**Kick-off: tethered inspection ROV with ultrasonic thickness gauge**

Survey firms and harbour divers measure steel thickness on hulls, piles and flooded tanks. They want a small tethered underwater vehicle that one person can launch, with camera and lights, that puts an ultrasonic probe against the plate. We sell through dealers, who also repair. We plan 300 a year.

**Where it works**
- Salt and fresh water down to 300 m, 0 to 50 °C, IP68.
- With the gauge fitted it must pass a 450 mm round tank manhole.
- Mass in air with the gauge: 8.5 kg at most.
- Neutral in fresh water and at sea, with or without the gauge, trimmed on site with hand tools.
- Crews haul it out by its tether and lay it on steel decks with the gauge fitted.

**What it does**
- 1.5 m/s ahead in still water with the gauge fitted.
- The camera looks at least 60° up and 60° down.
- The probe must seat flat when the vehicle meets the wall up to 10° off square, in any direction.
- Pilots will drive into the wall at full thrust. Nothing may break.

**What it must fit**
- Our surface panel: 75 V DC, 480 W at the vehicle, with serial data and video over an 8 mm tether. A strain grip sits on the tether beyond the connector.
- The bought gauge: a cylinder 62 mm across and 160 mm long, 550 g, 12 V at 150 mA, with a probe 20 mm across on its own coaxial lead.

**Service**
- A dealer changes seals that wear without taking a motor apart.
- He reaches the electronics with ordinary hand tools and without breaking a bonded joint.

Processes and suppliers are open.

---

**Three megapascals, and a view through them**

At 300 m the sea presses with 1025 × 9.81 × 300 = 3.0 MPa. That sizes everything dry. The manhole and the 8.5 kg keep the dry volume small.

The camera must look up and down, so it needs a window that doesn't limit its angle. A flat acrylic disc over an 82 mm opening, held to 10 MPa, needs about 41 × √(1.26 × 3.0/10) = 25 mm of thickness. A dome of 46 mm radius does it with 5 mm, at 3.0 × 46/(2 × 5) = 14 MPa of compression. I put the camera's tilt axis through the dome's centre. A second dome closes the stern.

Between them runs a 6061 tube, 100 mm outside and 88 mm inside. Its plain wall sees 2 × 3.0 × 50²/(50² − 44²) = 27 MPa, which leaves room for the ports cut in it. Each dome stands on a ledge in the tube's end, so the sea's push goes straight into metal. Two shouldered tie rods outside the hull hold the rings. A ring touches its dome only through a rubber cord, so a hard-tightened nut can't load the acrylic.

**Two nozzles wider than the hull**

For 1.5 m/s I take a frontal area of 0.04 m² and a drag coefficient of 1: 0.5 × 1025 × 1.5² × 0.04 = 46 N. Pressing on a wall wants more, so I aim at about twice that, 93 N, from two 100 mm propellers. Each motor gives 0.5 N m at 3,000 rpm, or 157 W. An ideal open propeller of that size would make 73 N from it, so 46 N each asks for 63 per cent of the ideal.

Both motors could sit in the main hull. But the nozzles are 114 mm across, so the shafts must stand at least that far apart, and the bore is 88 mm. So each motor gets its own 58 mm side tube, 87.5 mm off centre, with a lamp in its nose. Drive is direct: a 48 mm stator fits the tube, and a reducer would only add wear and noise.

At depth the sea also pushes the 5 mm shaft inward with 59 N. With thrust that makes 105 N, which a retaining ring passes to the front 625 bearing. From there it goes through the end shield into two M3 screws, at about 10 MPa of shear.

The seals are what dealers will change. Two lip seals with oil between them sit in a clear cartridge that pushes into the cone's tip on an O-ring. The cartridge's 17 mm body can't enter the 15 mm socket, so it won't go in backwards. Nut, propeller and collet come off, then the cartridge; the motor stays shut. The collet's floor meets the shaft's end, which places the propeller without measuring.

The vertical thruster stands in the hull's top with a 65 mm propeller. A thin PET sheet below the propeller turns its wash out over the side tubes. Ribs in the float keep the sheet down when the flow reverses.

**Neutral in two waters**

The float is moulded urethane foam of 0.3 g/cm³: 610 g, so 2.0 litres. A lighter foam would lift more, but this one crushes at about 8 MPa, and strength falls quickly with density.

With the gauge fitted the vehicle displaces about 7.2 litres. Sea water carries 7.2 × 0.025 = 0.18 kg more than fresh. The ballast is square stainless rods, 8 × 8 × 33 mm, each weighing 15 g in water, so the change is 12 rods. Two slim pods hold up to 42. By sum, 16 go in at sea and 4 in fresh water. Each bay is either full or empty, so no rod can shift.

**A probe that squares itself**

A powered head would need two more motors and two more shaft seals. I let the wall do the work: three feet round the probe, on a two-axis gimbal that swings 15° each way, centred by a light spring. I estimate the spring's righting moment at 85 N mm at 15°. A line through two feet's middles runs 13.5 mm from the centre, so about 6 N of thrust seats them.

The gauge hangs under the skid on the centre plane. The same clamps hold a 10 mm aluminium rod that carries the head forward. The probe is 74 mm above the rod: 93 × 74 = 6.9 N m, or 70 MPa in the rod. The acetal upright sees 16 MPa where the rod passes through it.

**What fills the hull**

Three boards lie on an extruded chassis that carries heat to the hull. At full power the three motors give 375 W at their shafts and the lamps take 28 W, which leaves 77 W for losses, camera, servos and gauge.

One servo tilts the camera through equal gears. Some 60 g at 10 mm off the axis needs 0.006 N m, against the servo's 0.07. A second servo turns the lens and gives 0.02 N m there; the lens thread's friction is still to be measured.

The tether enters an aluminium block on the hull through a bought, water-blocked penetrator, with the accessory socket below it. The side motors' and lamps' leads pass through their tubes' sealed mounts. A wire-rope bridle hooks to the tether's grip and takes the pull, and its legs meet on the thrust line.

**Made three hundred times**

At this volume I machine the acetal and most of the metal. I mould what shape or optics demand: the domes, nozzles and float. Propellers are sintered nylon, bonded on metal hubs so that no plastic sits under the nut's preload.

Side tubes and tether block go onto the empty hull first, while a driver can reach their screws through its other openings. The vertical motor then screws in from above. The camera enters at the bow and the boards at the stern. Domes, rings and tie rods close it. Seal cartridges and propellers follow, then a vacuum test through the vent, and last skid, gauge and float. For service the boards come out aft between the struts.

**Check against the brief**

- **300 m, IP68:** to be tested. Hull and main domes have margin on paper. The lip seals are rated for 30 bar, which is the duty itself, so a higher-rated seal must be found, and the lamp domes' resistance to buckling needs a pressure test. Hull, dome rings, side tubes, their mounts and the probe rod are drawn without a coating; in salt water, beside stainless screws, they need anodising.
- **0 to 50 °C:** to be tested, for the boards' heat.
- **Manhole:** met. The section is 289 × 270 mm, 395 mm across corners.
- **Mass:** met by estimate: 7.3 kg with the sea-water rods, which leaves 1.2 kg for the buffer against blows and its foam.
- **Neutral trim:** works by sum with the gauge, but before the buffer and its foam are added; to be tested in a tank with them, and also with the gauge off.
- **75 V, 480 W:** to be tested. Left alone, the motors' peak would draw 12.3 A, or 923 W, for two seconds at a time, so the control board holds the vehicle's total to 480/75 = 6.4 A, at the cost of slower starts and reversals. The draw in a reversal is still to be measured. In steady running 77 W falls just short: the motors' rated 6 A is 450 W, so their losses take 75 W, and camera and gauge need 3 W. The ceiling then trims the motors; the thrust this costs is to be measured. Serial data and video have a tether pair each, to be tried with the panel.
- **Gauge:** met by size: clamps bored to 62 mm, a 20.1 mm probe holder, and 12 V limited at 0.3 A.
- **1.5 m/s:** to be tested.
- **Camera:** met, 80° each way. Beyond about 75° up it looks into the float's nose, and the probe head stands in the middle of the level view. Looking down, it has the probe rod along the middle of the picture.
- **10° off square:** to be tested. The gimbal's 15° leaves 5° over. The head block is clamped flush with the upright's top, 8 mm under the thrust line, and the fork on it is 16 mm high. So the probe stands 8 − 16/2 = 0 mm off that line, and a light push has no lever to pitch the vehicle. With the probe 16 mm under the line it would, and from a square start the gimbal would meet its stop at about 22 N. If the approach were already 10° off in pitch, less than half of that would be left. Full thrust still finds a lever, because the rod bends: some 200 mm of it stand free, so its end tips by 6,900 × 200/(69,000 × 491) = 0.04 rad and lifts the probe by 0.04 × (200/2 + 59) = 6 mm. That makes 93 × 6 = 560 N mm, where 22 × 16 = 350 N mm brings the gimbal to its stop. At the stop the feet would tip only at some 93 × 13.5 = 1,260 N mm, but they may slip, so the trial must show whether they stay flat. If they don't, the rod must be thicker or braced. The pilot can't reach the head under water, so it stays at the top. That puts it squarely in the level view.
- **Full thrust into a wall:** missed by sum. Rod and upright hold a steady push on paper, but arriving at 1.5 m/s adds a blow of 0.5 × 7.3 × 1.5² = 8 J, and the gimbal's stops must take their share. Rod and upright give some 18 mm before the rod yields at 93 × 276/70 = 370 N, which takes up only 0.5 × 370 × 0.018 = 3 J. The rod must slide back in its clamps against a spring buffer and clear the bridle's screw, 18 mm behind it, with a stroke to be worked out for more than these 8 J: full thrust may bring the vehicle in faster than 1.5 m/s, and the thrust and the water moving with it push on. The buffer will add length and mass, which foam on the rod must carry, since in fresh water only 4 × 15 = 60 g of rods can come out, and these sit at the stern to balance the probe. With the gauge off, the lamp domes lead the pods by 13 mm and hit first. Nothing shows that they survive, so a bumper must reach past them.
- **Hauling by the tether:** 72 N, tripled for a snatch, against the hook's 1 kN. The rope's ends are to be pull-tested.
- **Laid on deck:** to be tested. It lies on its float, where two plastic caps stand 1.5 mm proud. Both are aft of the centre of gravity, so the float's front edge also touches the steel, and its skin will scuff there until that edge gets a hard cap too.
- **Seals:** met: the lip seals leave in their cartridge, with the motor shut.
- **Electronics:** met with hand tools, but slow. Float, skid with gauge, propellers, nozzles and rear ring all come off first; the skid hides the screws that hold the boards' chassis. I accept that, because the bonded struts stay in place.
- **300 a year:** suits these processes; not costed.

The model that follows doesn't have the buffer and its foam yet, nor the other changes named above. Its release waits for those, for the open tests and for all of these:

1. Size the buffer and its foam, then drive into a wall at full thrust, from a long run.
2. Try the probe 10° off square, up to full thrust.
3. Measure the draw in a reversal, under the current ceiling.

design.py (build123d, millimetres) builds the pieces and their assembly, and ends with product, the parts list, where each made piece names the folder of its shop programs. Its other words: bodies: what moves as one, the first standing still; joins: how the copies of a body hold; joints: a tree, each at 0 in the pose drawn; after: joints that move first; holds_by: the pair that keeps a setting, or hand, or load; lifted: off the floor for this move; stops: copies that meet at the end of a range; couples: gears, screws, belts and cables; springs: their two ends; cables: drawn only; order: each copy with the way it comes from, and how far; show: about six seconds of the product at work; stands: false if it is held, hung or bolted down; comes_out: pulls right out; in_place: wound, tied or threaded where it sits; yearly: how many are made in a year; spec: the ratings, loads, sizes and flows of such a product; drives: what moves each axis; tools: tool points with their payload; balances: it walks, flies, swims or balances. Part 1 of 3:

FILE: design.py
"""Tethered inspection ROV with an ultrasonic thickness gauge. x is to port, y aft; heights count from the hull's axis."""

import functools
import math

from build123d import *


AXIS_Z = 148  # the hull's axis over the floor

# Hull and domes
HULL_R, HULL_END = 50, 103
BORE_R = 44  # the wall carries the ports
DOME_R, DOME_WALL, DOME_FLANGE, DOME_Y = 46, 5, 4.4, 105
SEAT_R, DOME_IN, LEDGE_LAND, LEDGE_Y = DOME_R - DOME_WALL, 4, 1.4, 94  # a ledge in each end of the hull lies under the whole wall of its dome
END_SEAM, FLANGE_GAP = 3.5, 0.2
CUSHION_GAP, FLANGE_ROOTS = 1.6, (0.4, 1)  # a 2 mm cord lies between flange and ring; the radii under and over the flange
RING_R, RING_T, RING_LUG, RING_Y = 53, 5, 11, HULL_END + DOME_FLANGE + CUSHION_GAP
TIE_X, TIE_Z, TIE_D, TIE_END = 48, 28, 5.5, 119
TIE_THREAD, TIE_THREAD_L, TIE_HOLE = 4, 7, 4.2  # the rods' ends are turned down, and the rings stop on their shoulders
SENSOR_Y, LIFT_Y, POST_Y = -62, -30, 17  # depth sensor, vertical thruster and float post along the hull's top
SPOT_Z, LIFT_SPOT_Z, KEEL_SPOT_Z, LEAD_IN = 48.4, 47, -49.3, 0.4
VENT_LEAN = 30  # the vacuum test port, low on the port side
BACKING_Z = 35

# Side tubes
SIDE_X, SIDE_R, COLLAR_BEVEL = 87.5, 29, 3
LIGHT_TIP, COLLAR_Y, LED_Y, TUBE_Y, SEAM_Y, CONE_Y, TIP_Y = -159, -100, -94, -77, 9, 97, 157
TUBE_THREAD, TUBE_LAND, CONE_THREAD, CONE_LAND, FINE = 52, 53.5, 30, 31.5, 1  # fine threads behind O-ring lands
TUBE_PILOT, TUBE_BORE, TUBE_ROOM, ROOM_Y = 52, 22, 25.5, -70  # the light housing is thick only under its mount
GLAND_DEEP, GLAND_WIDE = 1.13, 2  # groove for a 1.5 mm cord, ISO 3601-2
MOUNT_Y, MOUNT_L, MOUNT_W, MOUNT_PITCH, MOUNT_IN, MOUNT_OUT, SADDLE_X = -44, 52, 19, 15, 48.6, 60.3, 40.3
WIRE_WAY = (18, 11)  # the motor's plugs pass through it
LED_R, LED_SCREW, LED_PLUG, LED_PORT, REFLECTOR_H = 22, 17, 13, 14, 12
REFLECTOR_RELIEF, REFLECTOR_FOOT = 1.5, 14  # it stands so far off the board, out to this radius, clear of all live copper

# Thrusters
SHAFT_D, BEARING_D, BEARING_W, CLIP_T = 5, 16, 5, 0.7  # bearing 625
BEARING_SEAT = BEARING_D - 0.01  # M7
SHIELD_Y, SHIELD_T, SHIELD_D = -9, 7, 48.5
LOCK_Y, LOCK_TURNS, LOCK_SEAT = SHIELD_Y + SHIELD_T / 2, (-45, 45), SIDE_R - 0.3  # two screws on the inboard side hold each motor unit
STATOR, STATOR_Y, ROTOR = (48, 28, 30), 12, (27, 24)  # outside, bore, length; outside, length
LIFT_STATOR, LIFT_STATOR_Z, LIFT_ROTOR, LIFT_SHIELD_D = (25, 14, 36), 3, (13, 32), 26
BEARING_Y, LIFT_BEARING_Z = (SHIELD_Y + 2, 137), (-6, 43)
LIFT_FOOT, LIFT_HEX, LIFT_NECK, LIFT_LAND, LIFT_AF = -8, 56, 61, 31, 32
CARTRIDGE_D, CARTRIDGE_BODY, CARTRIDGE_L, CARTRIDGE_IN, SEAL_D, SEAL_W = 15, 17, 18, 7, 10, 4
COLLET_Y, COLLET_Z, COLLET_GRIP, HUB_L = 174, 73, 16, 29
COLLET_BORE, COLLET_SLIT = SHAFT_D + 0.02, COLLET_GRIP + 3
HUB_R, HUB_FLANGE, HUB_STEM, HUB_AF, HUB_FLATS = 7.5, 10, 10, 9, 16  # the metal hub under each propeller
NUT_THREAD, NUT_PITCH, NUT_AF = 6.35, 0.907, 11.1  # 1/4-28 UNF, for a 7/16 inch driver
SHAFT_Y, SHAFT_Z = (SHIELD_Y - 1, COLLET_Y + COLLET_GRIP), (LIFT_FOOT, COLLET_Z + COLLET_GRIP)
NOZZLE_Y, NOZZLE_L, NOZZLE_IN, NOZZLE_OUT = 171, 45, 51, 57
STRUT_D, STRUT_R, STRUT_KNEE, STRUT_LEAN, STRUT_L, STRUT_BEND, STRUT_IN = 4, 52, 166, 30, 76, 8, 12  # hard-drawn wire
NOZZLE_SCREW, NOZZLE_SCREW_HOLE, NOZZLE_SINK, NOZZLE_SCREW_AT = 2.5, 2.7, 6.1, 7  # a flush black screw holds the nozzle on each strut
STRUT_TURNS = (45, 135, 225, 315)
# Blades: radius, chord, thickness, skew
MAIN_BLADE = [(3, 12, 5.6, 0), (12, 16, 4.8, 0), (22, 27, 3.4, 0), (32, 37, 2.6, 2), (42, 41, 2.2, 5), (52, 33, 2, 10)]
LIFT_BLADE = [(3, 11, 4, 0), (10, 14, 3.4, 0), (18, 23, 2.6, 0), (26, 27, 2.2, 1), (34, 19, 2, 3)]
MAIN_PROP, LIFT_PROP = (100, 75, 3), (65, 45, 2)  # diameter, pitch, blades

# Tether block
BLOCK_TOP, POST_TOP, SOCKET_Y, SOCKET_END, SOCKET_Z, SOCKET_H, TETHER_Z = 84, 105, 58, 97, 62, 14, 76
PLATE_Z, BED_Z, DECK_Z = (HULL_R + 0.2, HULL_R + 2.2), SOCKET_Z - SOCKET_H / 2, SOCKET_Z + SOCKET_H / 2
STEP_X, STEP_Y, STEP_Z, PLINTH_Z = 13.3, 32, 63, 59  # the step along each side, and the plinth round the tower
BLOCK_Y, RISER_D, RISER_TOP, POST_STUD = 30, 11, 81, 10  # its foot, seal and wire way are those of a thruster mount
ENTRY_LAND, ENTRY_DEEP, ENTRY_THREAD, ENTRY_STEM = 11, 7.5, 10, 16  # both entries seal on O-rings in reamed bores; the tether's penetrator is M10 x 1
PENETRATOR_AF, PENETRATOR_HEAD, BOOT_L = 12, 5, 10
WIRE_BORES = {SOCKET_Z: 4, TETHER_Z: ENTRY_THREAD - FINE}
SOCKET_SCREWS, SOCKET_SCREW_Z = [(-6.5, 66), (6.5, 66)], 52.8  # from below, through the bed into the socket's shell
SOCKET_PINS, PIN_D, PIN_L = [(x, 2 if x % 4 else -2) for x in range(-8, 9, 2)], 2.6, 12  # five over four
BLOCK_SCREWS = [BLOCK_Y + s * MOUNT_PITCH for s in (-1, 1)]

# Electronics
CHASSIS_Z, CHASSIS_X, CHASSIS_Y, CAMERA_BASE_Y, BOARD_T = -33, 24.5, (-58, 93), (-93, -67), 1.6
KEEL_SCREWS = [sum(CAMERA_BASE_Y) / 2, *BLOCK_SCREWS]  # in the empty hull, a driver reaches the tether block's screws through their holes
COLUMN_X, COLUMN_Y, STANDOFFS = 20, (-52, -2, 88), (4, 22, 18)
POWER_Z = CHASSIS_Z + STANDOFFS[0]
MOTOR_Z = POWER_Z + BOARD_T + STANDOFFS[1]
CONTROL_Z = MOTOR_Z + BOARD_T + STANDOFFS[2]
POWER_BOARD, MOTOR_BOARD, CONTROL_BOARD = (60, -71, 94), (80, -8, 94), (52, -8, 94)  # width, front, rear
COLUMNS = [(s * COLUMN_X, y) for y in COLUMN_Y for s in (-1, 1)]
PAD = (28, 60, 36)  # thermal pad: width, length, middle
CHASSIS_WINDOWS = [(-16, 16, -53, 3, 7), (-16, 16, 69, 88, 7)]
# Plugs: reference, kind, x, y, turn. Sockets of one kind have one supply and one pin order
POWER_PLUGS = [("J1", "XT30", 21, -20, 270), ("J2", "VH4", -23, -20, 90), ("J3", "PH7", 0, 88, 0), ("J4", "PH2", -23, -36, 90), ("J5", "PH2", 23, -36, 90)]
MOTOR_PLUGS = [("J1", "VH4", -32, 8, 90), ("J2", "VH3", -32, 43, 270), ("J3", "VH3", 32, 16, 90), ("J4", "XH3", 32, 70, 90),
               ("J5", "PH5", -35, 62, 90), ("J6", "PH5", 35, 35, 90), ("J7", "PH5", 35, 51, 90), ("J8", "PH14", 0, 89, 0)]
CONTROL_PLUGS = [("J1", "PH7", 21, 58, 90), ("J2", "PH14", 0, 89, 0), ("J3", "PH4", -8, 34, 0), ("J4", "PH6", 9, 34, 0), ("J5", "PH3", -21, 10, 90),
                 ("J6", "PH3", 21, 10, 90), ("J7", "ZH3", 21, 21, 90), ("J8", "ZH4", -21, 23, 90)]
# Mated plugs: width, depth, height, ways, pitch
PLUG_SIZES = {"XT30": (10.2, 5.2, 19, 2, 5), "VH3": (11.8, 8.5, 14, 3, 3.96), "VH4": (15.8, 8.5, 14, 4, 3.96), "XH3": (9.9, 5.8, 10, 3, 2.5), "PH2": (5.9, 4.5, 8, 2, 2), "PH3": (7.9, 4.5, 8, 3, 2),
              "PH4": (9.9, 4.5, 8, 4, 2), "PH5": (11.9, 4.5, 8, 5, 2), "PH6": (13.9, 4.5, 8, 6, 2), "PH7": (15.9, 4.5, 8, 7, 2), "PH14": (29.9, 4.5, 8, 14, 2),
              "ZH3": (6, 3.5, 6, 3, 1.5), "ZH4": (7.5, 3.5, 6, 4, 1.5)}
PIN_HOLES = {"XT30": 1.8, "VH3": 1.7, "VH4": 1.7}
DECKS = {"Power board": (POWER_Z, POWER_PLUGS), "Motor board": (MOTOR_Z, MOTOR_PLUGS), "Control board": (CONTROL_Z, CONTROL_PLUGS)}

# Camera, about the front dome's centre
CHEEK_X, FRAME_T, FRAME_Y, FRAME_SCREWS = 18, 2, (9, 31), [(-9, 20), (9, 20)]
CAMERA, CRADLE_X, CRADLE_FRONT, JOURNAL_D = (28, 16, 26), 17.7, -9, 8
TILT_MODULE, TILT_TEETH, GEAR_X, GEAR_W = 1, 36, 31.5, 5
FOCUS_MODULE, FOCUS_TEETH, PINION_TEETH, FOCUS_Y, LENS_D = 0.5, 44, 32, -21, 14
SERVO_OFFSET, PINION_FLOOR = 5.5, 2
TILT_SERVO_Y = TILT_MODULE * TILT_TEETH
FOCUS_Z = math.sqrt((FOCUS_MODULE * (FOCUS_TEETH + PINION_TEETH) / 2) ** 2 - SERVO_OFFSET ** 2)
# Servos: length, width, depth behind the tabs, case, hump and spline ahead of them, mean spline diameter, tab thickness, half the hole pitch
TILT_SERVO, FOCUS_SERVO = (22.8, 12.2, 18.5, 4, 8, 11.5, 4.5, 2.5, 14), (20, 8.4, 13, 3, 5.5, 8.5, 3.7, 1.5, 13)

# Float. Spine, by height: z, nose, tail, half width at the thruster, half width at the tail
SPINE = [(28, -120, 190, 66, 45), (73, -118, 188, 63, 42), (88, -115, 187, 61, 40), (99, -104, 186, 59, 39), (110, -86, 185, 56, 37), (118, -73, 181, 50, 34), (120, -67, 174, 43, 29)]
# Shoulder, sweeping out of the spine: x, front, lower edge, height at the front, crown, rear of the top, rear of the lower edge
WING = [(34, -108, 50, 86, 108, 124, 90), (50, -100, 43, 83, 104, 108, 95), (58, -96, 39, 79, 96, 91, 92), (63, -94, 37, 75, 89, 83, 89), (71, -92, 34, 71, 84, 73, 85),
        (92, -88, 28, 63, 77, 54, 71), (116, -83, 20, 52, 67, 29, 53), (126, -79, 17, 42, 57, 16, 42), (131, -71, 18, 32, 41, 10, 31), (132, -58, 22, 28, 31, 6, 17)]
KEEL = [(-130, 49), (20, 49), (45, 33), (98, 33), (110, 73), (200, 78)]  # the spine's underside: y, z
TUNNEL = [(30, 72), (62, 58), (102, 44), (123, 31), (127, 0)]  # the vertical thruster's outflow, 12 clear of splitter and side tube: x, z
RIB_X, RIB_L, RIB_T, RIB_GAP = 93, 16, 6, 1  # a rib in each outflow keeps the splitter's wing down over the side tube
FLOAT_GRAMS = 610  # rigid closed-cell urethane of 0.3 g/cm3 with a skin moulded in colour; it crushes at about 80 bar
FLOAT_TOP, FLOAT_TAIL, WELL_D, WELL_WAIST, CAP_Y, CAP_D, TAIL_CAP_D, TAIL_CAP_Z, CAP_IN = 120, 186, 68, 95, (66, 139), 52, 26, 100, 4
SPLITTER_T, SPLITTER_FLAT, SPLITTER_SLOPE, SPLITTER_RUN, SPLITTER_LIP, SPLITTER_BEND, SPLITTER_Y = 1, 20, 20, 87, 10, 10, (-74, 0, 22)

# Skid and ballast
SKID_Z, SKID_T, SKID_BEND, SKID_X, SKID_SIDE, SKID_NECK, SKID_SIDE_TOP, SKID_END_TOP = -69, 3, 4, 55, 80, 23, -46, -53
SKID_SCREW_X, SKID_SCREW_Z, RELIEF_Y = 8, -59, 88
ROPE_D, SWAGE_T, SWAGE_L, EYE_NECK, RELIEF_PEG, BRIDLE_Y = 1.6, 2.6, 8, 2.5, 4.4, 185  # the legs from skid and tether block meet on the thrust line
RELIEF_EYE, HOOK_EYE = (4.6, 9), (9, 13)  # bore, outside
HOOK_WIRE, HOOK_L, HOOK_BENDS, HOOK_AT = 5, 50, (6.5, 10), (88, 262)  # snap hook DIN 5299 C, and where it lies
NO6, NO8, UNC32 = 3.5, 4.2, 0.794  # #6-32 and #8-32 UNC
ROW_X, ROW_Y, LINE_Y = 8.5, (-84, -59, -51, 37, 45, 65, 88), (-61, -42, -22, -2, 17, 37, 56)  # accessory holes
POD_W, POD_Y, POD_Z, POD_R = 16, (-146, 155), (-97, -42), 22
POD_X = SKID_X + POD_W / 2
POD_NOTCH, POD_BAR = 7, 4  # a channel runs round each end, with a bar across its middle
POD_SCREW_Y, POD_SCREW_Z = 45, -52
DOOR_W, DOOR_T, DOOR_Y, DOOR_SCREWS, DRAINS = 10, 6, (-134, 134), (-57, 40), (-124, -68, -46, 29, 51, 122)
UNSCREW, DOOR_SWING = 24 * 360, 180  # with its screws out, the door folds right back
BALLAST, BALLAST_L = 8, 33
BAYS = [(-111, 5), (-74.5, 2), (-31, 3), (10, 5), (66, 4), (114.5, 2)]  # middle and places of each bay
# Filled for sea water with the gauge fitted; in fresh water only the last bay is. A bay is full or empty, so that no rod can shift
TRIM = [BAYS[1], *BAYS[4:]]
INSERT_D, INSERT_L = 6, 10  # stainless M4 inserts take the screws that the user works
SUPPORT_Y, SUPPORT_T, SUPPORT_X = -71, 10, 40

# Gauge and probe
GAUGE_D, GAUGE_Y, GAUGE_Z = 62, (-75, 85), -113
CLAMP_Y, CLAMP_L, CLAMP_X, CLAMP_SCREW_X = (-51, 45), 38, 41, 36
ROD_D, ROD_Z = 10, -74
ROD_PIN = 10  # aft of the rear clamp's middle, a cross pin keys the rod
UPRIGHT_Y, UPRIGHT, UPRIGHT_Z = -295, (20, 16), (-128, -8)
ROD_Y = (UPRIGHT_Y - UPRIGHT[1] / 2, CLAMP_Y[1] + CLAMP_L / 2)
HEAD_Y, HEAD_Z, HEAD_W, PINCH = (-319, -278), (-34, -8), 42, (-15.5, -28)
PROBE_Z, PIVOT_Y, PROBE_D, SWING = 0, -354, 20, 15
FORK_H, FORK_IN, FORK_OUT, FORK_ROOT, FORK_SCREW = 16, 25.2, 32, (38, 50), (13, 44)  # lengths aft of the pivot
GIMBAL_R, GIMBAL_T, GIMBAL_LOBE, SLEEVE_R = 29, 10, 35, 14
HOLDER_BACK, STAR_AT, STAR_T, FOOT_R, FOOT_D, FOOT_END, PROBE_FACE, BOOT_AT = -24, 14, 6, 27, 14, 25, 26, -15  # lengths ahead of the pivot
STAR_R, FOOT_TURNS = 21, (30, 150, 270)
SPRING_D, SPRING_WIRE, SPRING_COILS, SPRING_L, SPRING_FREE = 10.4, 0.8, 8, 24, 32
SPRING_POCKET, SPRING_SPIGOT = (11, SPRING_L - HOLDER_BACK - FORK_ROOT[0]), 6  # a deep pocket and a long spigot keep the spring's ends square, so that it bends and rights the probe

UP, DOWN, AFT, FORE, PORT, STARBOARD = Rot(0, 0, 0), Rot(180, 0, 0), Rot(-90, 0, 0), Rot(90, 0, 0), Rot(0, 90, 0), Rot(0, -90, 0)
SIDES = (-1, 1)  # starboard, port
OUTWARD = {-1: STARBOARD, 1: PORT}
ENDS = ((-1, FORE), (1, AFT))
BASE = (Align.CENTER, Align.CENTER, Align.MIN)
CUT = Mode.SUBTRACT


def at(x, y, z, way=UP):
    return Pos(x, y, z + AXIS_Z) * way


def sin(angle):
    return math.sin(math.radians(angle))


def cos(angle):
    return math.cos(math.radians(angle))


def outline(points, plane=Plane.XY):
    """A face through corners (u, v); a third size rounds the corner, or chamfers it if negative."""
    corners = []
    for k, point in enumerate(points):
        here, size = Vector(point[:2]), point[2] if len(point) > 2 else 0
        back, on = [(Vector(points[i % len(points)][:2]) - here).normalized() for i in (k - 1, k + 1)]
        half = back.get_angle(on) / 2
        reach = size * cos(half) / sin(half) if size > 0 else -size
        middle = [here + (back + on).normalized() * (size / sin(half) - size)] if size > 0 else []
        corners.append([here + back * reach, *middle, here + on * reach] if size else [here])
    edges = []
    for corner, following in zip(corners, corners[1:] + corners[:1]):
        if len(corner) > 1:
            edges.append(Edge.make_three_point_arc(*corner) if len(corner) == 3 else Edge.make_line(*corner))
        if (corner[-1] - following[0]).length > 1e-6:
            edges.append(Edge.make_line(corner[-1], following[0]))
    return plane * Face(Wire(edges))


def section(points):
    """Half section (r, z) of a piece that is round about Z."""
    return outline(points, Plane.XZ)


def both(points):
    """The corners of one side, and their mirror image."""
    return points + [(-p[0], *p[1:]) for p in points[::-1] if p[0]]


def discs(d, places=((0, 0),), plane=Plane.XY):
    return [plane * Pos(*place) * Face(Wire.make_circle(d / 2)) for place in places]


def oblong(u0, u1, v0, v1, r=0, plane=Plane.XY):
    return outline([(u0, v0, r), (u1, v0, r), (u1, v1, r), (u0, v1, r)], plane)


def hexagon(flats, plane=Plane.XY):
    return outline([(flats / 2 / cos(30) * cos(a), flats / 2 / cos(30) * sin(a)) for a in range(0, 360, 60)], plane)


def level(z):
    return Plane.XY.offset(z)


def across(x):
    """Sketch plane (y, z) that extrudes to port."""
    return Plane.YZ.offset(x)


def station(y):
    """Sketch plane (x, z) that extrudes forward."""
    return Plane.XZ.offset(-y)


def gland(r, z, deep=GLAND_DEEP, wide=GLAND_WIDE):
    return [(r, z), (r - deep, z), (r - deep, z + wide), (r, z + wide)]


def teeth(module, count, plane=Plane.XY):
    """Involute spur gear, 20 degrees, with a tooth on +X."""
    pitch = module * count / 2
    base, root, tip = pitch * cos(20), pitch - 1.25 * module, pitch + module
    roll = lambda r: math.degrees(math.sqrt((r / base) ** 2 - 1) - math.acos(base / r)) if r > base else 0
    half = lambda r: 90 / count - math.degrees(0.05 * module / pitch) + roll(pitch) - roll(r)
    spot = lambda r, a: Vector(r * cos(a), r * sin(a))
    edges = []
    for k in range(count):
        a, step = 360 * k / count, 360 / count
        edges += [Edge.make_three_point_arc(*[spot(r, a - half(r)) for r in (root, pitch, tip)]),
                  Edge.make_three_point_arc(spot(tip, a - half(tip)), spot(tip, a), spot(tip, a + half(tip))),
                  Edge.make_three_point_arc(*[spot(r, a + half(r)) for r in (tip, pitch, root)]),
                  Edge.make_line(spot(root, a + half(root)), spot(root, a + step - half(root)))]
    return plane * Face(Wire(edges))


def mount_outline(x, grow=0):
    return oblong(MOUNT_Y - MOUNT_L / 2 - grow, MOUNT_Y + MOUNT_L / 2 + grow, -MOUNT_W / 2 - grow, MOUNT_W / 2 + grow, MOUNT_W / 2 + grow, across(x))


def wire_way(inset=0):
    length, width = [size - 2 * inset for size in WIRE_WAY]
    return oblong(MOUNT_Y - length / 2, MOUNT_Y + length / 2, -width / 2, width / 2, width / 2, Plane.YZ)


def seal_groove(x):
    return mount_outline(x, -1) - mount_outline(x, -1 - GLAND_WIDE)


def radial(r, turn, z):
    """Sketch plane that faces away from Z, r from it."""
    return Plane((r * cos(turn), r * sin(turn), z), z_dir=(cos(turn), sin(turn), 0))


MOUNT_SCREWS = [(MOUNT_Y + s * MOUNT_PITCH, 0) for s in SIDES]
ON_TOP = Pos(0, BLOCK_Y - MOUNT_Y, 0) * STARBOARD  # from the port thruster mount to the tether block
VENT = Pos(0, MOUNT_Y, 0) * Rot(0, 90 + VENT_LEAN, 0) * Pos(0, 0, -KEEL_SPOT_Z)


# ---------------------------------------------------------------- Hull

def hull_section():
    seat, groove = HULL_END - DOME_IN, HULL_END - 2.7
    end = [*gland(HULL_R, HULL_END - END_SEAM, 0.3, 0.5), (HULL_R, HULL_END, -0.5), (DOME_R + 1.45, HULL_END, -0.6), (DOME_R + 1.45, groove), (DOME_R, groove), (DOME_R, seat),
           (SEAT_R, seat, -0.2), (SEAT_R, seat - LEDGE_LAND), (BORE_R, LEDGE_Y)]
    return end + [(r, -y, *corner) for r, y, *corner in end[::-1]]


def make_hull():
    with BuildPart() as p:
        revolve(outline(hull_section()), Axis.Y)
        for y, d, spot, z in ((SENSOR_Y, 10.2, 20, SPOT_Z), (LIFT_Y, LIFT_LAND, 38, LIFT_SPOT_Z)):
            extrude(discs(spot, [(0, y)], level(z)), 5, mode=CUT)
            extrude(discs(d, [(0, y)], level(30)), 25, mode=CUT)
        with Locations((0, LIFT_Y, LIFT_SPOT_Z)):
            Cone(LIFT_LAND / 2 + LEAD_IN - 1, LIFT_LAND / 2 + LEAD_IN + 1, 2, mode=CUT)
        keel = [(0, y) for y in KEEL_SCREWS]
        extrude(discs(10, keel, level(KEEL_SPOT_Z)), -2, mode=CUT)
        extrude(discs(4.5, keel, level(-40)), -12, mode=CUT)
        for s in SIDES:
            extrude(mount_outline(s * MOUNT_IN, 0.15), s * 3, mode=CUT)
        extrude(discs(4.5, MOUNT_SCREWS, Plane.YZ) + [wire_way()], HULL_R, both=True, mode=CUT)
        extrude(ON_TOP * mount_outline(MOUNT_IN, 0.15), 3, mode=CUT)
        extrude([ON_TOP * face for face in discs(4.5, MOUNT_SCREWS, Plane.YZ) + [wire_way()]], HULL_R, mode=CUT)
        extrude(discs(15, plane=Plane(VENT)), 2, mode=CUT)
        extrude(discs(10, plane=Plane(VENT)), -8, mode=CUT)
    return p.part


def make_main_dome():
    """Its shell runs on as a skirt that stands on the hull's ledge and carries the O-ring. The flange touches no metal, and takes only the cushion's push of 2 N a mm."""
    centre, inner = DOME_Y - HULL_END, DOME_R - DOME_WALL
    foot = math.sqrt(DOME_R ** 2 - (DOME_FLANGE - centre) ** 2)
    with BuildPart() as p:
        with BuildSketch(Plane.XZ) as wall:
            with BuildLine():
                start = (inner * cos(8), centre + inner * sin(8))
                Polyline(start, (inner + 0.3, -DOME_IN), (DOME_R - 0.4, -DOME_IN), (DOME_R - 0.1, 0.4 - DOME_IN), (DOME_R - 0.05, FLANGE_GAP), (HULL_R, FLANGE_GAP), (HULL_R - 0.06, DOME_FLANGE), (foot, DOME_FLANGE))
                RadiusArc((foot, DOME_FLANGE), (0, centre + DOME_R), -DOME_R)
                Line((0, centre + DOME_R), (0, centre + inner))
                RadiusArc((0, centre + inner), start, inner)
            make_face()
            for z, radius in zip((FLANGE_GAP, DOME_FLANGE), FLANGE_ROOTS):
                fillet(wall.vertices().sort_by_distance((DOME_R, z))[0], radius)
        revolve(axis=Axis.Z)
    return p.part


TIES = [(s * TIE_X, s * TIE_Z) for s in SIDES]
SKID_SCREWS = [(s * SKID_SCREW_X, SKID_SCREW_Z) for s in SIDES]


def make_dome_ring():
    with BuildPart() as p:
        with BuildSketch() as plan:
            Circle(RING_R)
            SlotCenterToCenter(2 * math.hypot(TIE_X, TIE_Z), RING_LUG, rotation=math.degrees(math.atan2(TIE_Z, TIE_X)))
            add(oblong(-SKID_NECK, SKID_NECK, SKID_Z, 0, 3))
            fillet([v for v in plan.vertices() if abs(math.hypot(v.X, v.Y) - RING_R) < 0.01 and abs(v.Y) > 1 and v.Y < -40], 14)
            fillet([v for v in plan.vertices() if abs(math.hypot(v.X, v.Y) - RING_R) < 0.01 and min(math.dist((v.X, v.Y), t) for t in TIES) < 8], 2.5)
            Circle(DOME_R + 0.2, mode=CUT)
        extrude(amount=RING_T)
        extrude(discs(TIE_HOLE, TIES) + discs(5.5, SKID_SCREWS), RING_T, mode=CUT)
    return p.part


def tie_rod_section():
    end = [(TIE_D / 2, RING_Y), (TIE_THREAD / 2, RING_Y), (TIE_THREAD / 2, TIE_END, -0.4), (0, TIE_END)]
    return [(r, -z, *corner) for r, z, *corner in end[::-1]] + end


def make_tie_rod():
    """Each nut, at 1.5 N m, clamps a ring's lug on a shoulder, metal to metal: none of its pull reaches a dome."""
    with BuildPart() as p:
        revolve(section(tie_rod_section()), Axis.Z)
    return p.part


def make_backing_plate():
    """The nut, curved to the bore, that sensor and vertical thruster screw into."""
    with BuildPart() as p:
        extrude(outline(both([(10, SENSOR_Y - 10, 5), (10, LIFT_Y - 22, 8), (19.5, LIFT_Y - 12, 8), (19.5, LIFT_Y + 12, 8), (10, LIFT_Y + 22, 8)]), level(BACKING_Z)), 10)
        extrude(discs(2 * BORE_R, plane=Plane.XZ), 100, both=True, mode=Mode.INTERSECT)
        extrude(discs(10, [(0, SENSOR_Y)]) + discs(CONE_THREAD, [(0, LIFT_Y)]), HULL_R, mode=CUT)
        extrude(discs(32, [(0, LIFT_Y)], level(40.5)), 5, mode=CUT)
    return p.part


def make_thruster_mount():
    with BuildPart() as p:
        extrude(mount_outline(MOUNT_IN), MOUNT_OUT - MOUNT_IN)
        for x, way in ((MOUNT_IN, 1), (MOUNT_OUT, -1)):
            extrude(seal_groove(x), GLAND_DEEP, dir=(way, 0, 0), mode=CUT)
        extrude(discs(4.5, MOUNT_SCREWS, Plane.YZ) + [wire_way()], SIDE_X, mode=CUT)
    return p.part


def make_mount_saddle():
    with BuildPart() as p:
        extrude(mount_outline(SADDLE_X, -1), 6)
        extrude(discs(2 * BORE_R, plane=Plane.ZX), 100, both=True, mode=Mode.INTERSECT)
        extrude(discs(4.5, MOUNT_SCREWS, Plane.YZ) + [wire_way()], HULL_R, mode=CUT)
    return p.part


def eye_recess():
    """The bridle's upper eye lies in it round a peg, and the socket shuts it in."""
    return oblong(-5.5, 5.5, RELIEF_Y - 5.5, SOCKET_END + 4, 5.5, level(PLATE_Z[1])) - discs(RELIEF_PEG, [(0, RELIEF_Y)], level(PLATE_Z[1]))[0]


def make_tether_block():
    """It seats on the hull metal to metal, and is dry inside."""
    screws, post, r = [(0, y) for y in BLOCK_SCREWS], [(0, POST_Y)], ENTRY_LAND / 2
    entry = round_part((0, 0), (r + LEAD_IN, 0), (r, LEAD_IN), (r, ENTRY_DEEP), (r - 0.1, ENTRY_DEEP), (r - 0.1, ENTRY_DEEP + 0.5), (0, ENTRY_DEEP + 0.5))
    with BuildPart() as p:
        extrude(ON_TOP * mount_outline(MOUNT_IN), 2)
        extrude(outline(both([(14, POST_Y - 14, 13.9), (14, SOCKET_END, 5)]), level(PLATE_Z[0])), PLATE_Z[1] - PLATE_Z[0])
        extrude(discs(24, post, level(HULL_R + 1)), BLOCK_TOP - HULL_R - 1)
        extrude(outline(both([(12, POST_Y), (12, STEP_Y + 2), (STEP_X, STEP_Y + 2), (STEP_X, SOCKET_Y, 2), (12, SOCKET_Y + 3, 7), (12, SOCKET_END - 2, 3)]), level(BED_Z)), HULL_R + 1 - BED_Z)
        extrude(outline(both([(12, POST_Y), (12, SOCKET_Y, 2)]), level(BED_Z)), SOCKET_H)
        extrude(outline(both([(8, POST_Y), (8, SOCKET_Y, 2)]), level(DECK_Z)), BLOCK_TOP - DECK_Z)
        fillet([e for e in p.edges().filter_by(Axis.Z) if e.center().Z > DECK_Z and abs(abs(e.center().X) - 8) < 0.01 and e.center().Y < POST_Y + 12], 5)
        fillet(p.edges().group_by(Axis.Z)[-1], 1.5)
        extrude(outline(both([(STEP_X, POST_Y - STEP_X, STEP_X - 0.1), (STEP_X, POST_Y + 3, 5), (12, POST_Y + 7, 7), (12, POST_Y + 9)]), level(PLINTH_Z)), PLATE_Z[1] - PLINTH_Z)
        extrude(outline(both([(12, STEP_Y - 5), (12, STEP_Y - 3, 7), (STEP_X, STEP_Y, 2), (STEP_X, SOCKET_Y, 2)]), level(STEP_Z)), PLATE_Z[1] - STEP_Z)
        extrude(ON_TOP * seal_groove(MOUNT_IN), GLAND_DEEP, dir=(0, 0, 1), mode=CUT)
        extrude(discs(RISER_D, [(0, BLOCK_Y)]), RISER_TOP, mode=CUT)
        extrude(discs(4, screws, level(MOUNT_IN)), 8.8, mode=CUT)
        extrude(discs(3.3, screws, level(MOUNT_IN)), 10, mode=CUT)
        extrude(discs(6, post, level(BLOCK_TOP)), -POST_STUD - 2, mode=CUT)
        extrude(discs(5, post, level(BLOCK_TOP)), -POST_STUD - 5, mode=CUT)
        for z, d in WIRE_BORES.items():
            add(Pos(0, SOCKET_Y, z) * FORE * entry, mode=CUT)
            extrude(discs(d, [(0, z)], station(SOCKET_Y)), SOCKET_Y - BLOCK_Y, mode=CUT)
        extrude(discs(ENTRY_THREAD, [(0, TETHER_Z)], station(SOCKET_Y)), ENTRY_STEM + 2, mode=CUT)
        extrude(discs(3.4, SOCKET_SCREWS), BED_Z, mode=CUT)
        extrude(discs(6.4, SOCKET_SCREWS), SOCKET_SCREW_Z, mode=CUT)
        extrude(eye_recess(), BED_Z - PLATE_Z[1], dir=(0, 0, 1), mode=CUT)
    return p.part


def post_section():
    return [(0, BLOCK_TOP - POST_STUD), (3, BLOCK_TOP - POST_STUD, -0.7), *gland(3, BLOCK_TOP - 2, 0.7)[:3], (9, BLOCK_TOP), (9, BLOCK_TOP + 3, -1.5), (4.5, BLOCK_TOP + 3),
            (4.5, POST_TOP, -0.5), (2.5, POST_TOP), (2.5, POST_TOP - 10), (2.1, POST_TOP - 10), (2.1, POST_TOP - 13), (0, POST_TOP - 14.26)]


def make_float_post():
    """It screws into a blind hole of the tether block, with thread lock, and carries the float."""
    with BuildPart() as p:
        revolve(section(post_section()), Axis.Z)
        extrude([oblong(7.5, 12, -9, 9, plane=level(BLOCK_TOP)), oblong(-12, -7.5, -9, 9, plane=level(BLOCK_TOP))], 3, mode=CUT)
    return p.part


# ---------------------------------------------------------------- Thrusters and lights

def seal_land(land, shoulder):
    seal = land / 2 - 0.03
    return [(seal, shoulder - 7, -0.3), *gland(seal, shoulder - 5), (seal, shoulder)]


def spigot(thread, land, start, shoulder):
    """Thread, relief and O-ring land, rising from start to a shoulder."""
    return [(thread / 2, start, -0.7), *gland(thread / 2, shoulder - 9, 0.7)[:3], *seal_land(land, shoulder)]


def bearing_nose(bearing, tip, room):
    """From a thruster's tip inward: cartridge seat, shaft hole, bearing seat."""
    top, r = bearing + BEARING_W, BEARING_SEAT / 2
    return [(CARTRIDGE_D / 2, tip, -0.5), (CARTRIDGE_D / 2, tip - CARTRIDGE_IN), (3, tip - CARTRIDGE_IN), (3, top + 1), (7, top + 1), (7, top), (r, top), (r, bearing - 1, -0.5), (room, bearing - 1)]


def light_housing_section():
    r = TUBE_PILOT / 2
    return [(0, LED_Y), *spigot(TUBE_THREAD, TUBE_LAND, LED_Y, TUBE_Y), (SIDE_R, TUBE_Y, -0.3), (SIDE_R, SEAM_Y, -0.3), (TUBE_LAND / 2, SEAM_Y, -0.6), (TUBE_LAND / 2, SEAM_Y - 7.5),
            (r, SEAM_Y - 8.25), (r, SHIELD_Y - 3.5), (TUBE_BORE, SHIELD_Y - 3.5), (TUBE_BORE, LED_Y + 5), (0, LED_Y + 5)]


def tube_room():
    with BuildSketch(station(ROOM_Y)) as room:
        Circle(TUBE_ROOM)
        with Locations((TUBE_BORE + TUBE_ROOM, 0)):
            Rectangle(2 * TUBE_ROOM, 2 * TUBE_ROOM, mode=CUT)
        fillet(room.vertices(), 11)
    return room.sketch.face()


LOCKS = [Pos(0, LOCK_Y, 0) * Rot(0, 90 + turn, 0) * Pos(0, 0, LOCK_SEAT) for turn in LOCK_TURNS]


def make_light_housing():
    room = tube_room()
    with BuildPart() as p:
        revolve(outline(light_housing_section()), Axis.Y)
        extrude(room, SHIELD_Y - ROOM_Y, dir=(0, 1, 0), mode=CUT)
        for lock in LOCKS:
            extrude(discs(7, plane=Plane(lock)), 1, mode=CUT)
            extrude(discs(3.2, plane=Plane(lock)), -4, mode=CUT)
        extrude(mount_outline(SIDE_X - MOUNT_OUT, 0.15), 3, mode=CUT)
        extrude(discs(4, MOUNT_SCREWS, Plane.YZ) + [wire_way()], SIDE_R, mode=CUT)
        extrude(discs(3, [(0, s * LED_SCREW) for s in SIDES], station(LED_Y)) + discs(LED_PORT, [(LED_PLUG, 0)], station(LED_Y)), -6, mode=CUT)
    return p.part


def motor_housing_section():
    stop, r, pilot = STATOR_Y + STATOR[2], CONE_THREAD / 2, TUBE_PILOT / 2 - 0.04
    return [(pilot, SHIELD_Y, -0.5), (pilot, SEAM_Y - 7), *seal_land(TUBE_LAND, SEAM_Y), (SIDE_R, SEAM_Y, -0.3), (SIDE_R, 61, 250), (21, CONE_Y), (CONE_LAND / 2, CONE_Y, -0.6), (CONE_LAND / 2, CONE_Y - 7.5),
            (r, CONE_Y - 8.25), (r, CONE_Y - 17), (21, CONE_Y - 17), (23, 68), (23, stop), (STATOR[0] / 2, stop), (STATOR[0] / 2, SHIELD_Y + SHIELD_T), (SHIELD_D / 2, SHIELD_Y + SHIELD_T), (SHIELD_D / 2, SHIELD_Y, -0.3)]


def make_motor_housing():
    """It slides into the light housing without turning, so that its leads stay straight. The jig for its screw holes is clocked by the cone's thread, which sets the struts diagonal."""
    with BuildPart() as p:
        revolve(section(motor_housing_section()), Axis.Z)
        for turn in LOCK_TURNS:
            extrude(discs(3.2, plane=radial(SIDE_R, turn, LOCK_Y)), -6, mode=CUT)
    return p.part


def tail_cone_section():
    return [*spigot(CONE_THREAD, CONE_LAND, CONE_Y - 17, CONE_Y), (21, CONE_Y), (17, 122, 300), (10, TIP_Y), *bearing_nose(BEARING_Y[1], TIP_Y, 10), (10, CONE_Y - 17, -0.5)]


STRUT_WAY = Vector(sin(STRUT_LEAN), 0, cos(STRUT_LEAN))
STRUT_ROOT = Vector(STRUT_R, 0, STRUT_KNEE) - STRUT_WAY * STRUT_L


def make_tail_cone():
    with BuildPart() as p:
        revolve(section(tail_cone_section()), Axis.Z)
        for turn in STRUT_TURNS:
            extrude(discs(STRUT_D + 0.1, plane=Plane(STRUT_ROOT.rotate(Axis.Z, turn), z_dir=STRUT_WAY.rotate(Axis.Z, turn))), 25, mode=CUT)
    return p.part


def make_strut():
    """While its bond in the cone cures, it is screwed to a setting ring that is centred on the shaft."""
    with BuildPart() as p:
        with BuildLine(Plane.XZ):
            FilletPolyline((STRUT_ROOT.X, STRUT_ROOT.Z), (STRUT_R, STRUT_KNEE), (STRUT_R, NOZZLE_Y + STRUT_IN), radius=STRUT_BEND)
        with BuildSketch(Plane(STRUT_ROOT, z_dir=STRUT_WAY)):
            Circle(STRUT_D / 2)
        sweep()
        chamfer(p.faces().filter_by(GeomType.PLANE).edges(), 0.5)
        extrude(discs(NOZZLE_SCREW, plane=radial(STRUT_R, 0, NOZZLE_Y + NOZZLE_SCREW_AT)), STRUT_D, both=True, mode=CUT)
    return p.part


def nozzle_section():
    return [(NOZZLE_IN - 0.25, 0, 1.2), (NOZZLE_OUT, 0, 1.2), (NOZZLE_OUT - 0.4, 22, 160), (NOZZLE_IN + 2.2, NOZZLE_L, 0.8), (NOZZLE_IN + 0.25, NOZZLE_L, 0.8)]


STRUT_SOCKETS = [(STRUT_R * cos(a), STRUT_R * sin(a)) for a in STRUT_TURNS]
NOZZLE_SEATS = [radial(NOZZLE_OUT, turn, NOZZLE_SCREW_AT) for turn in STRUT_TURNS]


def nozzle_blank():
    """The ring, with a lug inside its lip round each strut."""
    lug = round_part((0, 0), (3.25, 0), (3.3, 1.2), (3.1, STRUT_IN + 3, 1.5), (0, STRUT_IN + 3))
    with BuildPart() as p:
        revolve(section(nozzle_section()), Axis.Z)
        with PolarLocations(STRUT_R - 0.5, len(STRUT_TURNS), STRUT_TURNS[0]):
            add(lug)
    return p.part


def make_nozzle():
    """It slides onto its struts and is screwed to them. With propellers and nozzles off, the boards come out at the stern."""
    with BuildPart() as p:
        add(nozzle_blank())
        with Locations([Pos(x, y) * DOWN for x, y in STRUT_SOCKETS]):
            CounterSinkHole(STRUT_D / 2 + 0.05, STRUT_D / 2 + 0.5, STRUT_IN, 90)
        with Locations(*NOZZLE_SEATS):
            CounterSinkHole(NOZZLE_SCREW_HOLE / 2, NOZZLE_SINK / 2, NOZZLE_OUT - STRUT_R, 90)
    return p.part


def shield_section(d):
    return [(6.5, 0), (d / 2 - 0.025, 0), (d / 2 - 0.025, SHIELD_T, -0.1), (BEARING_SEAT / 2, SHIELD_T, -0.3), (BEARING_SEAT / 2, 2), (6.5, 2)]


def end_shield(d, way_d, way_r):
    with BuildPart() as p:
        revolve(section(shield_section(d)), Axis.Z)
        with PolarLocations(way_r, 4):
            Hole(way_d / 2)
    return p.part


SHIELD_WAYS, LIFT_SHIELD_WAYS = (10, 17), (3, 10.5)  # wire ways: diameter, radius


def make_end_shield():
    with BuildPart() as p:
        add(end_shield(SHIELD_D, *SHIELD_WAYS))
        for turn in LOCK_TURNS:
            extrude(discs(3, plane=radial(SHIELD_D / 2, turn, SHIELD_T / 2)), -9, mode=CUT)
            extrude(discs(2.5, plane=radial(SHIELD_D / 2, turn, SHIELD_T / 2)), -11, mode=CUT)
    return p.part


def make_vertical_end_shield():
    return end_shield(LIFT_SHIELD_D, *LIFT_SHIELD_WAYS)


def clips(bearings):
    """Where the two retaining rings lie, inboard of the bearings."""
    return bearings[0] + BEARING_W + 0.15, bearings[1] - 0.15 - CLIP_T


def shaft_section(ends, bearings):
    r = SHAFT_D / 2
    return [(0, ends[0]), (r, ends[0], -0.4), *[c for z in clips(bearings) for c in gland(r, z - 0.05, 0.5, 0.8)], (r, ends[1], -0.4), (0, ends[1])]


def make_shaft():
    with BuildPart() as p:
        revolve(section(shaft_section(SHAFT_Y, BEARING_Y)), Axis.Z)
    return p.part


def make_vertical_shaft():
    with BuildPart() as p:
        revolve(section(shaft_section(SHAFT_Z, LIFT_BEARING_Z)), Axis.Z)
    return p.part


def vertical_housing_section():
    r, seal, stop, seat = CONE_THREAD / 2, LIFT_LAND / 2 - 0.03, LIFT_STATOR_Z + LIFT_STATOR[2], LIFT_FOOT + SHIELD_T
    return [(r - 0.7, LIFT_FOOT, -0.3), (r - 0.7, 33.3), (r, 34), (r, 41.5), (r - 0.7, 41.5), (r - 0.7, 43.5), (seal, 43.5, -0.2), *gland(seal, 44.5), (seal, LIFT_SPOT_Z),
            (18, LIFT_SPOT_Z), (18, LIFT_HEX, -1), (10, LIFT_HEX), *gland(10, LIFT_HEX + SPLITTER_T, 0.8), (10, LIFT_NECK, -0.5), *bearing_nose(LIFT_BEARING_Z[1], LIFT_NECK, 11), (11, stop),
            (LIFT_STATOR[0] / 2, stop), (LIFT_STATOR[0] / 2, seat), (LIFT_SHIELD_D / 2, seat), (LIFT_SHIELD_D / 2, LIFT_FOOT, -0.3)]


def make_vertical_housing():
    with BuildPart() as p:
        revolve(section(vertical_housing_section()), Axis.Z)
        extrude(discs(44, plane=level(HULL_R))[0] - hexagon(LIFT_AF, level(HULL_R)), 8, mode=CUT)
    return p.part


def cartridge_section():
    r = CARTRIDGE_D / 2 - 0.03
    return [(r, 0, -0.5), *gland(r, 2.5, 0.75, 1.3), (r, CARTRIDGE_IN + 0.3), (CARTRIDGE_BODY / 2, CARTRIDGE_IN + 0.3, -0.3), (CARTRIDGE_BODY / 2, CARTRIDGE_L, -1),
            (SEAL_D / 2, CARTRIDGE_L, -0.3), (SEAL_D / 2, CARTRIDGE_L - SEAL_W), (4, CARTRIDGE_L - SEAL_W), (4, SEAL_W), (SEAL_D / 2, SEAL_W), (SEAL_D / 2, 0, -0.3)]


def make_seal_cartridge():
    """Only the end with the O-ring fits the socket, and the sea presses it home. Silicone oil fills the room between its two lip seals."""
    with BuildPart() as p:
        revolve(section(cartridge_section()), Axis.Z)
    return p.part


def collet_section():
    r = NUT_THREAD / 2
    return [(COLLET_BORE / 2, 0, -0.4), (5, 0), (3.5, 15), (3.5, 23), (r - 0.6, 23), (r - 0.6, 25), (r, 25), (r, HUB_L + 7, -0.7), (0, HUB_L + 7), (0, COLLET_GRIP), (COLLET_BORE / 2, COLLET_GRIP, -0.2)]


def make_collet():
    """It slides on by hand until the bore's flat floor meets the shaft's end, which places the propeller. It is slit past that floor."""
    with BuildPart() as p:
        revolve(section(collet_section()), Axis.Z)
        Box(12, 0.6, COLLET_SLIT, align=BASE, mode=CUT)
    return p.part


def hub_section():
    return [(4.9, 1), (HUB_R, 1, -0.5), (HUB_R, HUB_FLANGE), (HUB_STEM / 2, HUB_FLANGE), (HUB_STEM / 2, HUB_L, -0.3), (3.6, HUB_L), (3.6, 14)]


def make_propeller_hub():
    """Its cone closes the collet, and the nut bears on its end, so that no plastic is under preload. Two flats drive the propeller."""
    with BuildPart() as p:
        revolve(section(hub_section()), Axis.Z)
        with Locations([(s * (HUB_AF / 2 + 1), 0, HUB_FLATS) for s in SIDES]):
            Box(2, HUB_STEM, HUB_L, align=BASE, mode=CUT)
    return p.part


def propeller(rows, d, pitch, count, hand):
    with BuildPart() as blade:
        for r, chord, thick, skew in rows:
            with BuildSketch(across(r)):
                rise = hand * math.degrees(math.atan(pitch / (2 * math.pi * max(r, 7))))
                with Locations((hand * skew * cos(rise), 19 + hand * skew * sin(rise))):
                    Ellipse(0.54 * chord, thick / 2, rotation=rise)
                    Rectangle(chord, 2 * thick, rotation=rise, mode=Mode.INTERSECT)
        loft()
        Cylinder(d / 2, 80, rotation=(0, 0, 180), mode=Mode.INTERSECT)
    with BuildPart() as bore:
        extrude(discs(HUB_STEM + 0.2), HUB_L)
        with Locations([(s * (HUB_AF / 2 + 1.1), 0, HUB_FLATS + 0.5) for s in SIDES]):
            Box(2, HUB_STEM, HUB_L, align=BASE, mode=CUT)
    with BuildPart() as p:
        revolve(section([(0, HUB_FLANGE), (HUB_R, HUB_FLANGE), (HUB_R, 20, 30), (6.6, HUB_L - 0.3), (0, HUB_L - 0.3)]), Axis.Z)
        with PolarLocations(0, count, start_angle=90):
            add(blade.part)
        add(bore.part, mode=CUT)
    return p.part


def make_starboard_propeller():
    return propeller(MAIN_BLADE, *MAIN_PROP, 1)


def make_port_propeller():
    with BuildPart() as p:
        add(make_starboard_propeller())
        mirror(about=Plane.YZ, mode=Mode.REPLACE)
    return p.part


def make_vertical_propeller():
    return propeller(LIFT_BLADE, *LIFT_PROP, 1)


def ogive(wall):
    """Flank and nose arcs of the light dome, so far inside its skin: the points of each."""
    r, nose, length = 27.5, 15, COLLAR_Y - LIGHT_TIP + 3
    flank = (r ** 2 - nose ** 2 + (length - nose) ** 2) / (2 * (r - nose))
    turn, start = math.degrees(math.asin((length - nose) / (flank - nose))), math.degrees(math.asin(3 / (flank - wall)))
    side = lambda a: (r - flank + (flank - wall) * cos(a), COLLAR_Y + 3 - (flank - wall) * sin(a))
    middle = 45 + turn / 2
    return [side(start), side(turn / 2), side(turn)], [side(turn), ((nose - wall) * cos(middle), LIGHT_TIP + nose - (nose - wall) * sin(middle)), (0, LIGHT_TIP + wall)]


def light_dome(bore):
    (flank, nose), (inner_flank, inner_nose) = ogive(0), ogive(3.2)
    with BuildPart() as p:
        with BuildSketch(Plane.XZ):
            with BuildLine():
                for arc in (flank, nose, inner_flank, inner_nose):
                    ThreePointArc(*arc)
                Line(nose[2], inner_nose[2])
                Polyline(flank[0], (SIDE_R + 0.2, COLLAR_Y + COLLAR_BEVEL), (SIDE_R + 0.6, TUBE_Y), *bore, inner_flank[0])
            make_face()
        revolve(axis=Axis.Z)
    return p.part


LIGHT_BORE = [(TUBE_LAND / 2 + 0.6, TUBE_Y), (TUBE_LAND / 2, TUBE_Y - 1), (TUBE_LAND / 2, TUBE_Y - 7.5), (TUBE_THREAD / 2, TUBE_Y - 8.25), (TUBE_THREAD / 2, LED_Y - 0.5),
              (TUBE_THREAD / 2 + 0.2, LED_Y - 0.5), (TUBE_THREAD / 2 + 0.2, LED_Y - 3), (24.4, LED_Y - 3)]


def make_light_dome():
    return light_dome(LIGHT_BORE)


def reflector_section():
    return [(11, REFLECTOR_RELIEF), (REFLECTOR_FOOT, REFLECTOR_RELIEF), (REFLECTOR_FOOT, 0, -0.2), (LED_R, 0), (LED_R, REFLECTOR_H, -0.3), (LED_R - 1.5, REFLECTOR_H), (11, REFLECTOR_RELIEF + 0.5)]


LED_SCREWS = [(0, s * LED_SCREW) for s in SIDES]


def make_reflector():
    with BuildPart() as p:
        revolve(section(reflector_section()), Axis.Z)
        extrude(discs(3.4, LED_SCREWS), REFLECTOR_H, mode=CUT)
        extrude(discs(7, LED_SCREWS, level(2.5)), REFLECTOR_H, mode=CUT)
    return p.part


# ---------------------------------------------------------------- Electronics and camera

def pins(kind, x, y, turn):
    """The places of a header's pins, from pin 1."""
    ways, pitch = PLUG_SIZES[kind][3:]
    return [(x + pitch * (k - (ways - 1) / 2) * cos(turn), y + pitch * (k - (ways - 1) / 2) * sin(turn)) for k in range(ways)]


def board(size, holes, headers):
    heavy = [hole for _, kind, *place in headers if kind in PIN_HOLES for hole in discs(PIN_HOLES[kind], pins(kind, *place))]
    with BuildPart() as p:
        extrude(oblong(-size[0] / 2, size[0] / 2, *size[1:], 3), BOARD_T)
        extrude(discs(3.2, holes) + heavy, BOARD_T, mode=CUT)
    return p.part


def make_power_board():
    return board(POWER_BOARD, COLUMNS, POWER_PLUGS)


def make_motor_board():
    return board(MOTOR_BOARD, COLUMNS[2:], MOTOR_PLUGS)


def make_control_board():
    return board(CONTROL_BOARD, COLUMNS[2:], CONTROL_PLUGS)


def make_led_board():
    with BuildPart() as p:
        Cylinder(LED_R, BOARD_T, align=BASE)
        extrude(discs(3.2, LED_SCREWS), BOARD_T, mode=CUT)
    return p.part


BASE_HOLES = [(x, y - DOME_Y) for x, y in FRAME_SCREWS]

def keel_bar(ends, holes, screws):
    """A length of the profile that lies in the bottom of the hull."""
    with BuildPart() as p:
        extrude(discs(2 * BORE_R, plane=station(ends[1])), ends[1] - ends[0])
        extrude(oblong(-CHASSIS_X, CHASSIS_X, *ends, plane=level(CHASSIS_Z)), -BORE_R, mode=Mode.INTERSECT)
        extrude(discs(3, holes) + discs(4, [(0, y) for y in screws]), -HULL_R, mode=CUT)
    return p.part


def make_chassis():
    """The boards' heat sink. It goes in and out at the stern, under the vertical motor."""
    with BuildPart() as p:
        add(keel_bar(CHASSIS_Y, COLUMNS, KEEL_SCREWS[1:]))
        extrude([oblong(*window) for window in CHASSIS_WINDOWS], -HULL_R, mode=CUT)
    return p.part


def make_camera_base():
    """It goes in and out at the bow."""
    return keel_bar(CAMERA_BASE_Y, BASE_HOLES, KEEL_SCREWS[:1])


CHEEK_FOOT = CHASSIS_Z + 2 * FRAME_T
PORT_CHEEK = [(FRAME_Y[0], CHEEK_FOOT), (FRAME_Y[1], CHEEK_FOOT), (FRAME_Y[1], -22, 3), (6, 8, 6), (-8, 8, 7), (-8, -6, 7), (FRAME_Y[0], -22, 3)]
STARBOARD_CHEEK = [*PORT_CHEEK[:2], (FRAME_Y[1], -20, 3), (46, -12, 3), (46, 24, 3), (24, 24, 3), *PORT_CHEEK[3:]]
SERVO_WINDOW = (TILT_SERVO_Y - 6.3, TILT_SERVO_Y + 6.3, SERVO_OFFSET - 11.6, SERVO_OFFSET + 11.6)
SERVO_SCREWS = [(TILT_SERVO_Y, SERVO_OFFSET + s * TILT_SERVO[8]) for s in SIDES]


def channel(half, floor, top, t, r, plane):
    """Section of a sheet with both edges bent up."""
    return outline(both([(half, floor, r + t), (half, top), (half - t, top), (half - t, floor + t, r)]), plane)


def make_camera_frame():
    with BuildPart() as p:
        extrude(channel(CHEEK_X + FRAME_T, CHASSIS_Z, CHEEK_FOOT + 1, FRAME_T, FRAME_T, station(FRAME_Y[0])), FRAME_Y[1] - FRAME_Y[0], dir=(0, 1, 0))
        extrude(outline(PORT_CHEEK, across(CHEEK_X)), FRAME_T)
        extrude(outline(STARBOARD_CHEEK, across(-CHEEK_X)), -FRAME_T)
        extrude(discs(JOURNAL_D, plane=Plane.YZ), 30, both=True, mode=CUT)
        extrude([oblong(*SERVO_WINDOW, plane=Plane.YZ), *discs(2, SERVO_SCREWS, Plane.YZ)], -30, mode=CUT)
        extrude(discs(3.4, FRAME_SCREWS), -HULL_R, mode=CUT)
    return p.part


def make_camera_cradle():
    w, d, h = CAMERA
    with BuildPart() as p:
        extrude(oblong(-CRADLE_X, CRADLE_X, -16, 23, 3, station(CRADLE_FRONT)), CRADLE_FRONT - 10)
        extrude(oblong(-w / 2 - 0.05, w / 2 + 0.05, -h / 2 - 0.25, h / 2 + 0.25, plane=station(d / 2)), 20, mode=CUT)
        extrude(oblong(-10.3, 10.3, 0, 24, plane=station(d / 2 + 3)), 25, mode=CUT)
        extrude(discs(14, plane=Plane.XZ), -12, mode=CUT)
        extrude(discs(1.8, [(s * FOCUS_SERVO[8], FOCUS_Z) for s in SIDES], station(CRADLE_FRONT)), -7, mode=CUT)
        extrude(discs(2.4, plane=Plane.YZ), 20, both=True, mode=CUT)
        extrude(discs(JOURNAL_D + 0.1, plane=across(CRADLE_X)), -2, mode=CUT)
        extrude(discs(JOURNAL_D + 0.1, plane=across(-CRADLE_X))[0] - oblong(-5, 5, -6, -3.05, plane=across(-CRADLE_X)), 2, mode=CUT)
    return p.part


def journal(length):
    """Shoulder and journal of a pivot that reaches so far, through a cheek into the cradle."""
    return [(6, length - FRAME_T - 2.5), (JOURNAL_D / 2 - 0.06, length - FRAME_T - 2.5), (JOURNAL_D / 2 - 0.06, length, -0.3), (1.2, length), (1.2, 0)]


TILT_GEAR_L, TRUNNION_L = GEAR_X - CRADLE_X + 2, 5.8


def make_tilt_gear():
    with BuildPart() as p:
        extrude(teeth(TILT_MODULE, TILT_TEETH), GEAR_W)
        revolve(section([(6, 0), *journal(TILT_GEAR_L)]), Axis.Z)
        extrude(oblong(3, 5, -5, 5, plane=level(TILT_GEAR_L)), -2.1, mode=CUT)
        Hole(1.2)
    return p.part


def make_trunnion():
    with BuildPart() as p:
        revolve(section([(6, 0), *journal(TRUNNION_L)]), Axis.Z)
    return p.part


def servo_gear(module, count, width, spline):
    with BuildPart() as p:
        extrude(teeth(module, count), width)
        extrude(discs(spline - 0.1, plane=level(PINION_FLOOR)), width, mode=CUT)
        Hole(1.1)
    return p.part


def make_tilt_pinion():
    return servo_gear(TILT_MODULE, TILT_TEETH, GEAR_W, TILT_SERVO[6])


def make_focus_pinion():
    return servo_gear(FOCUS_MODULE, PINION_TEETH, 4, FOCUS_SERVO[6])


def make_focus_gear():
    with BuildPart() as p:
        extrude(teeth(FOCUS_MODULE, FOCUS_TEETH), 4)
        Hole(LENS_D / 2 - 0.04)
    return p.part


# ---------------------------------------------------------------- Float

def smooth(rows, count):
    """Rows at even steps on curves through the given ones that never overshoot them."""
    steps = [max(abs(v - u) for u, v in zip(a, b)) ** 0.5 for a, b in zip(rows, rows[1:])]
    rates = [[(v - u) / h for u, v in zip(a, b)] for a, b, h in zip(rows, rows[1:], steps)]
    slopes = [rates[0], *([2 * p * q / (p + q) if p * q > 0 else 0 for p, q in zip(a, b)] for a, b in zip(rates, rates[1:])), rates[-1]]
    out = []
    for i in range(count):
        s, k = i * sum(steps) / (count - 1), 0
        while k < len(steps) - 1 and s > steps[k]:
            s, k = s - steps[k], k + 1
        t, h = s / steps[k], steps[k]
        out.append([(1 + 2 * t) * (1 - t) ** 2 * a + t * (1 - t) ** 2 * h * p + t * t * (3 - 2 * t) * b + t * t * (t - 1) * h * q
                    for a, b, p, q in zip(rows[k], rows[k + 1], slopes[k], slopes[k + 1])])
    return out


def blended(corners):
    """A face on a polygon of corners (u, v, before, after), each blended over those lengths of its two sides."""
    bends = []
    for k, (u, v, before, after) in enumerate(corners):
        at, last, following = Vector(u, v), Vector(corners[k - 1][:2]), Vector(corners[(k + 1) % len(corners)][:2])
        bends.append((at + (last - at) * min(before / (last - at).length, 0.45), at, at + (following - at) * min(after / (following - at).length, 0.45)))
    edges = []
    for (a, b, c), (d, _, _) in zip(bends, bends[1:] + bends[:1]):
        edges += [Edge.make_bezier(a, b, c), Edge.make_line(c, d)]
    return Face(Wire(edges))


def spine_section(z, nose, tail, wide, narrow):
    side = [(wide - 19, nose, 36, 32), (wide + 3, -45, 40, 70), (narrow, tail, 26, 22)]
    return Plane.XY.offset(z) * blended(side + [(-u, v, after, before) for u, v, before, after in side[::-1]])


def wing_section(x, front, low, brow, crown, back, heel):
    edge = min(12, (brow - low) / 2)
    rear = max(8, back - 65)  # the rear face rounds off as it sweeps into the tail
    return Plane.YZ.offset(x) * blended([(front, low, 5, 5), (heel, low, 8, rear), (back, crown - (back + 10) / 9, max(18, rear), 25), (-12, crown, 40, 40), (front + 3, brow, edge, edge)])
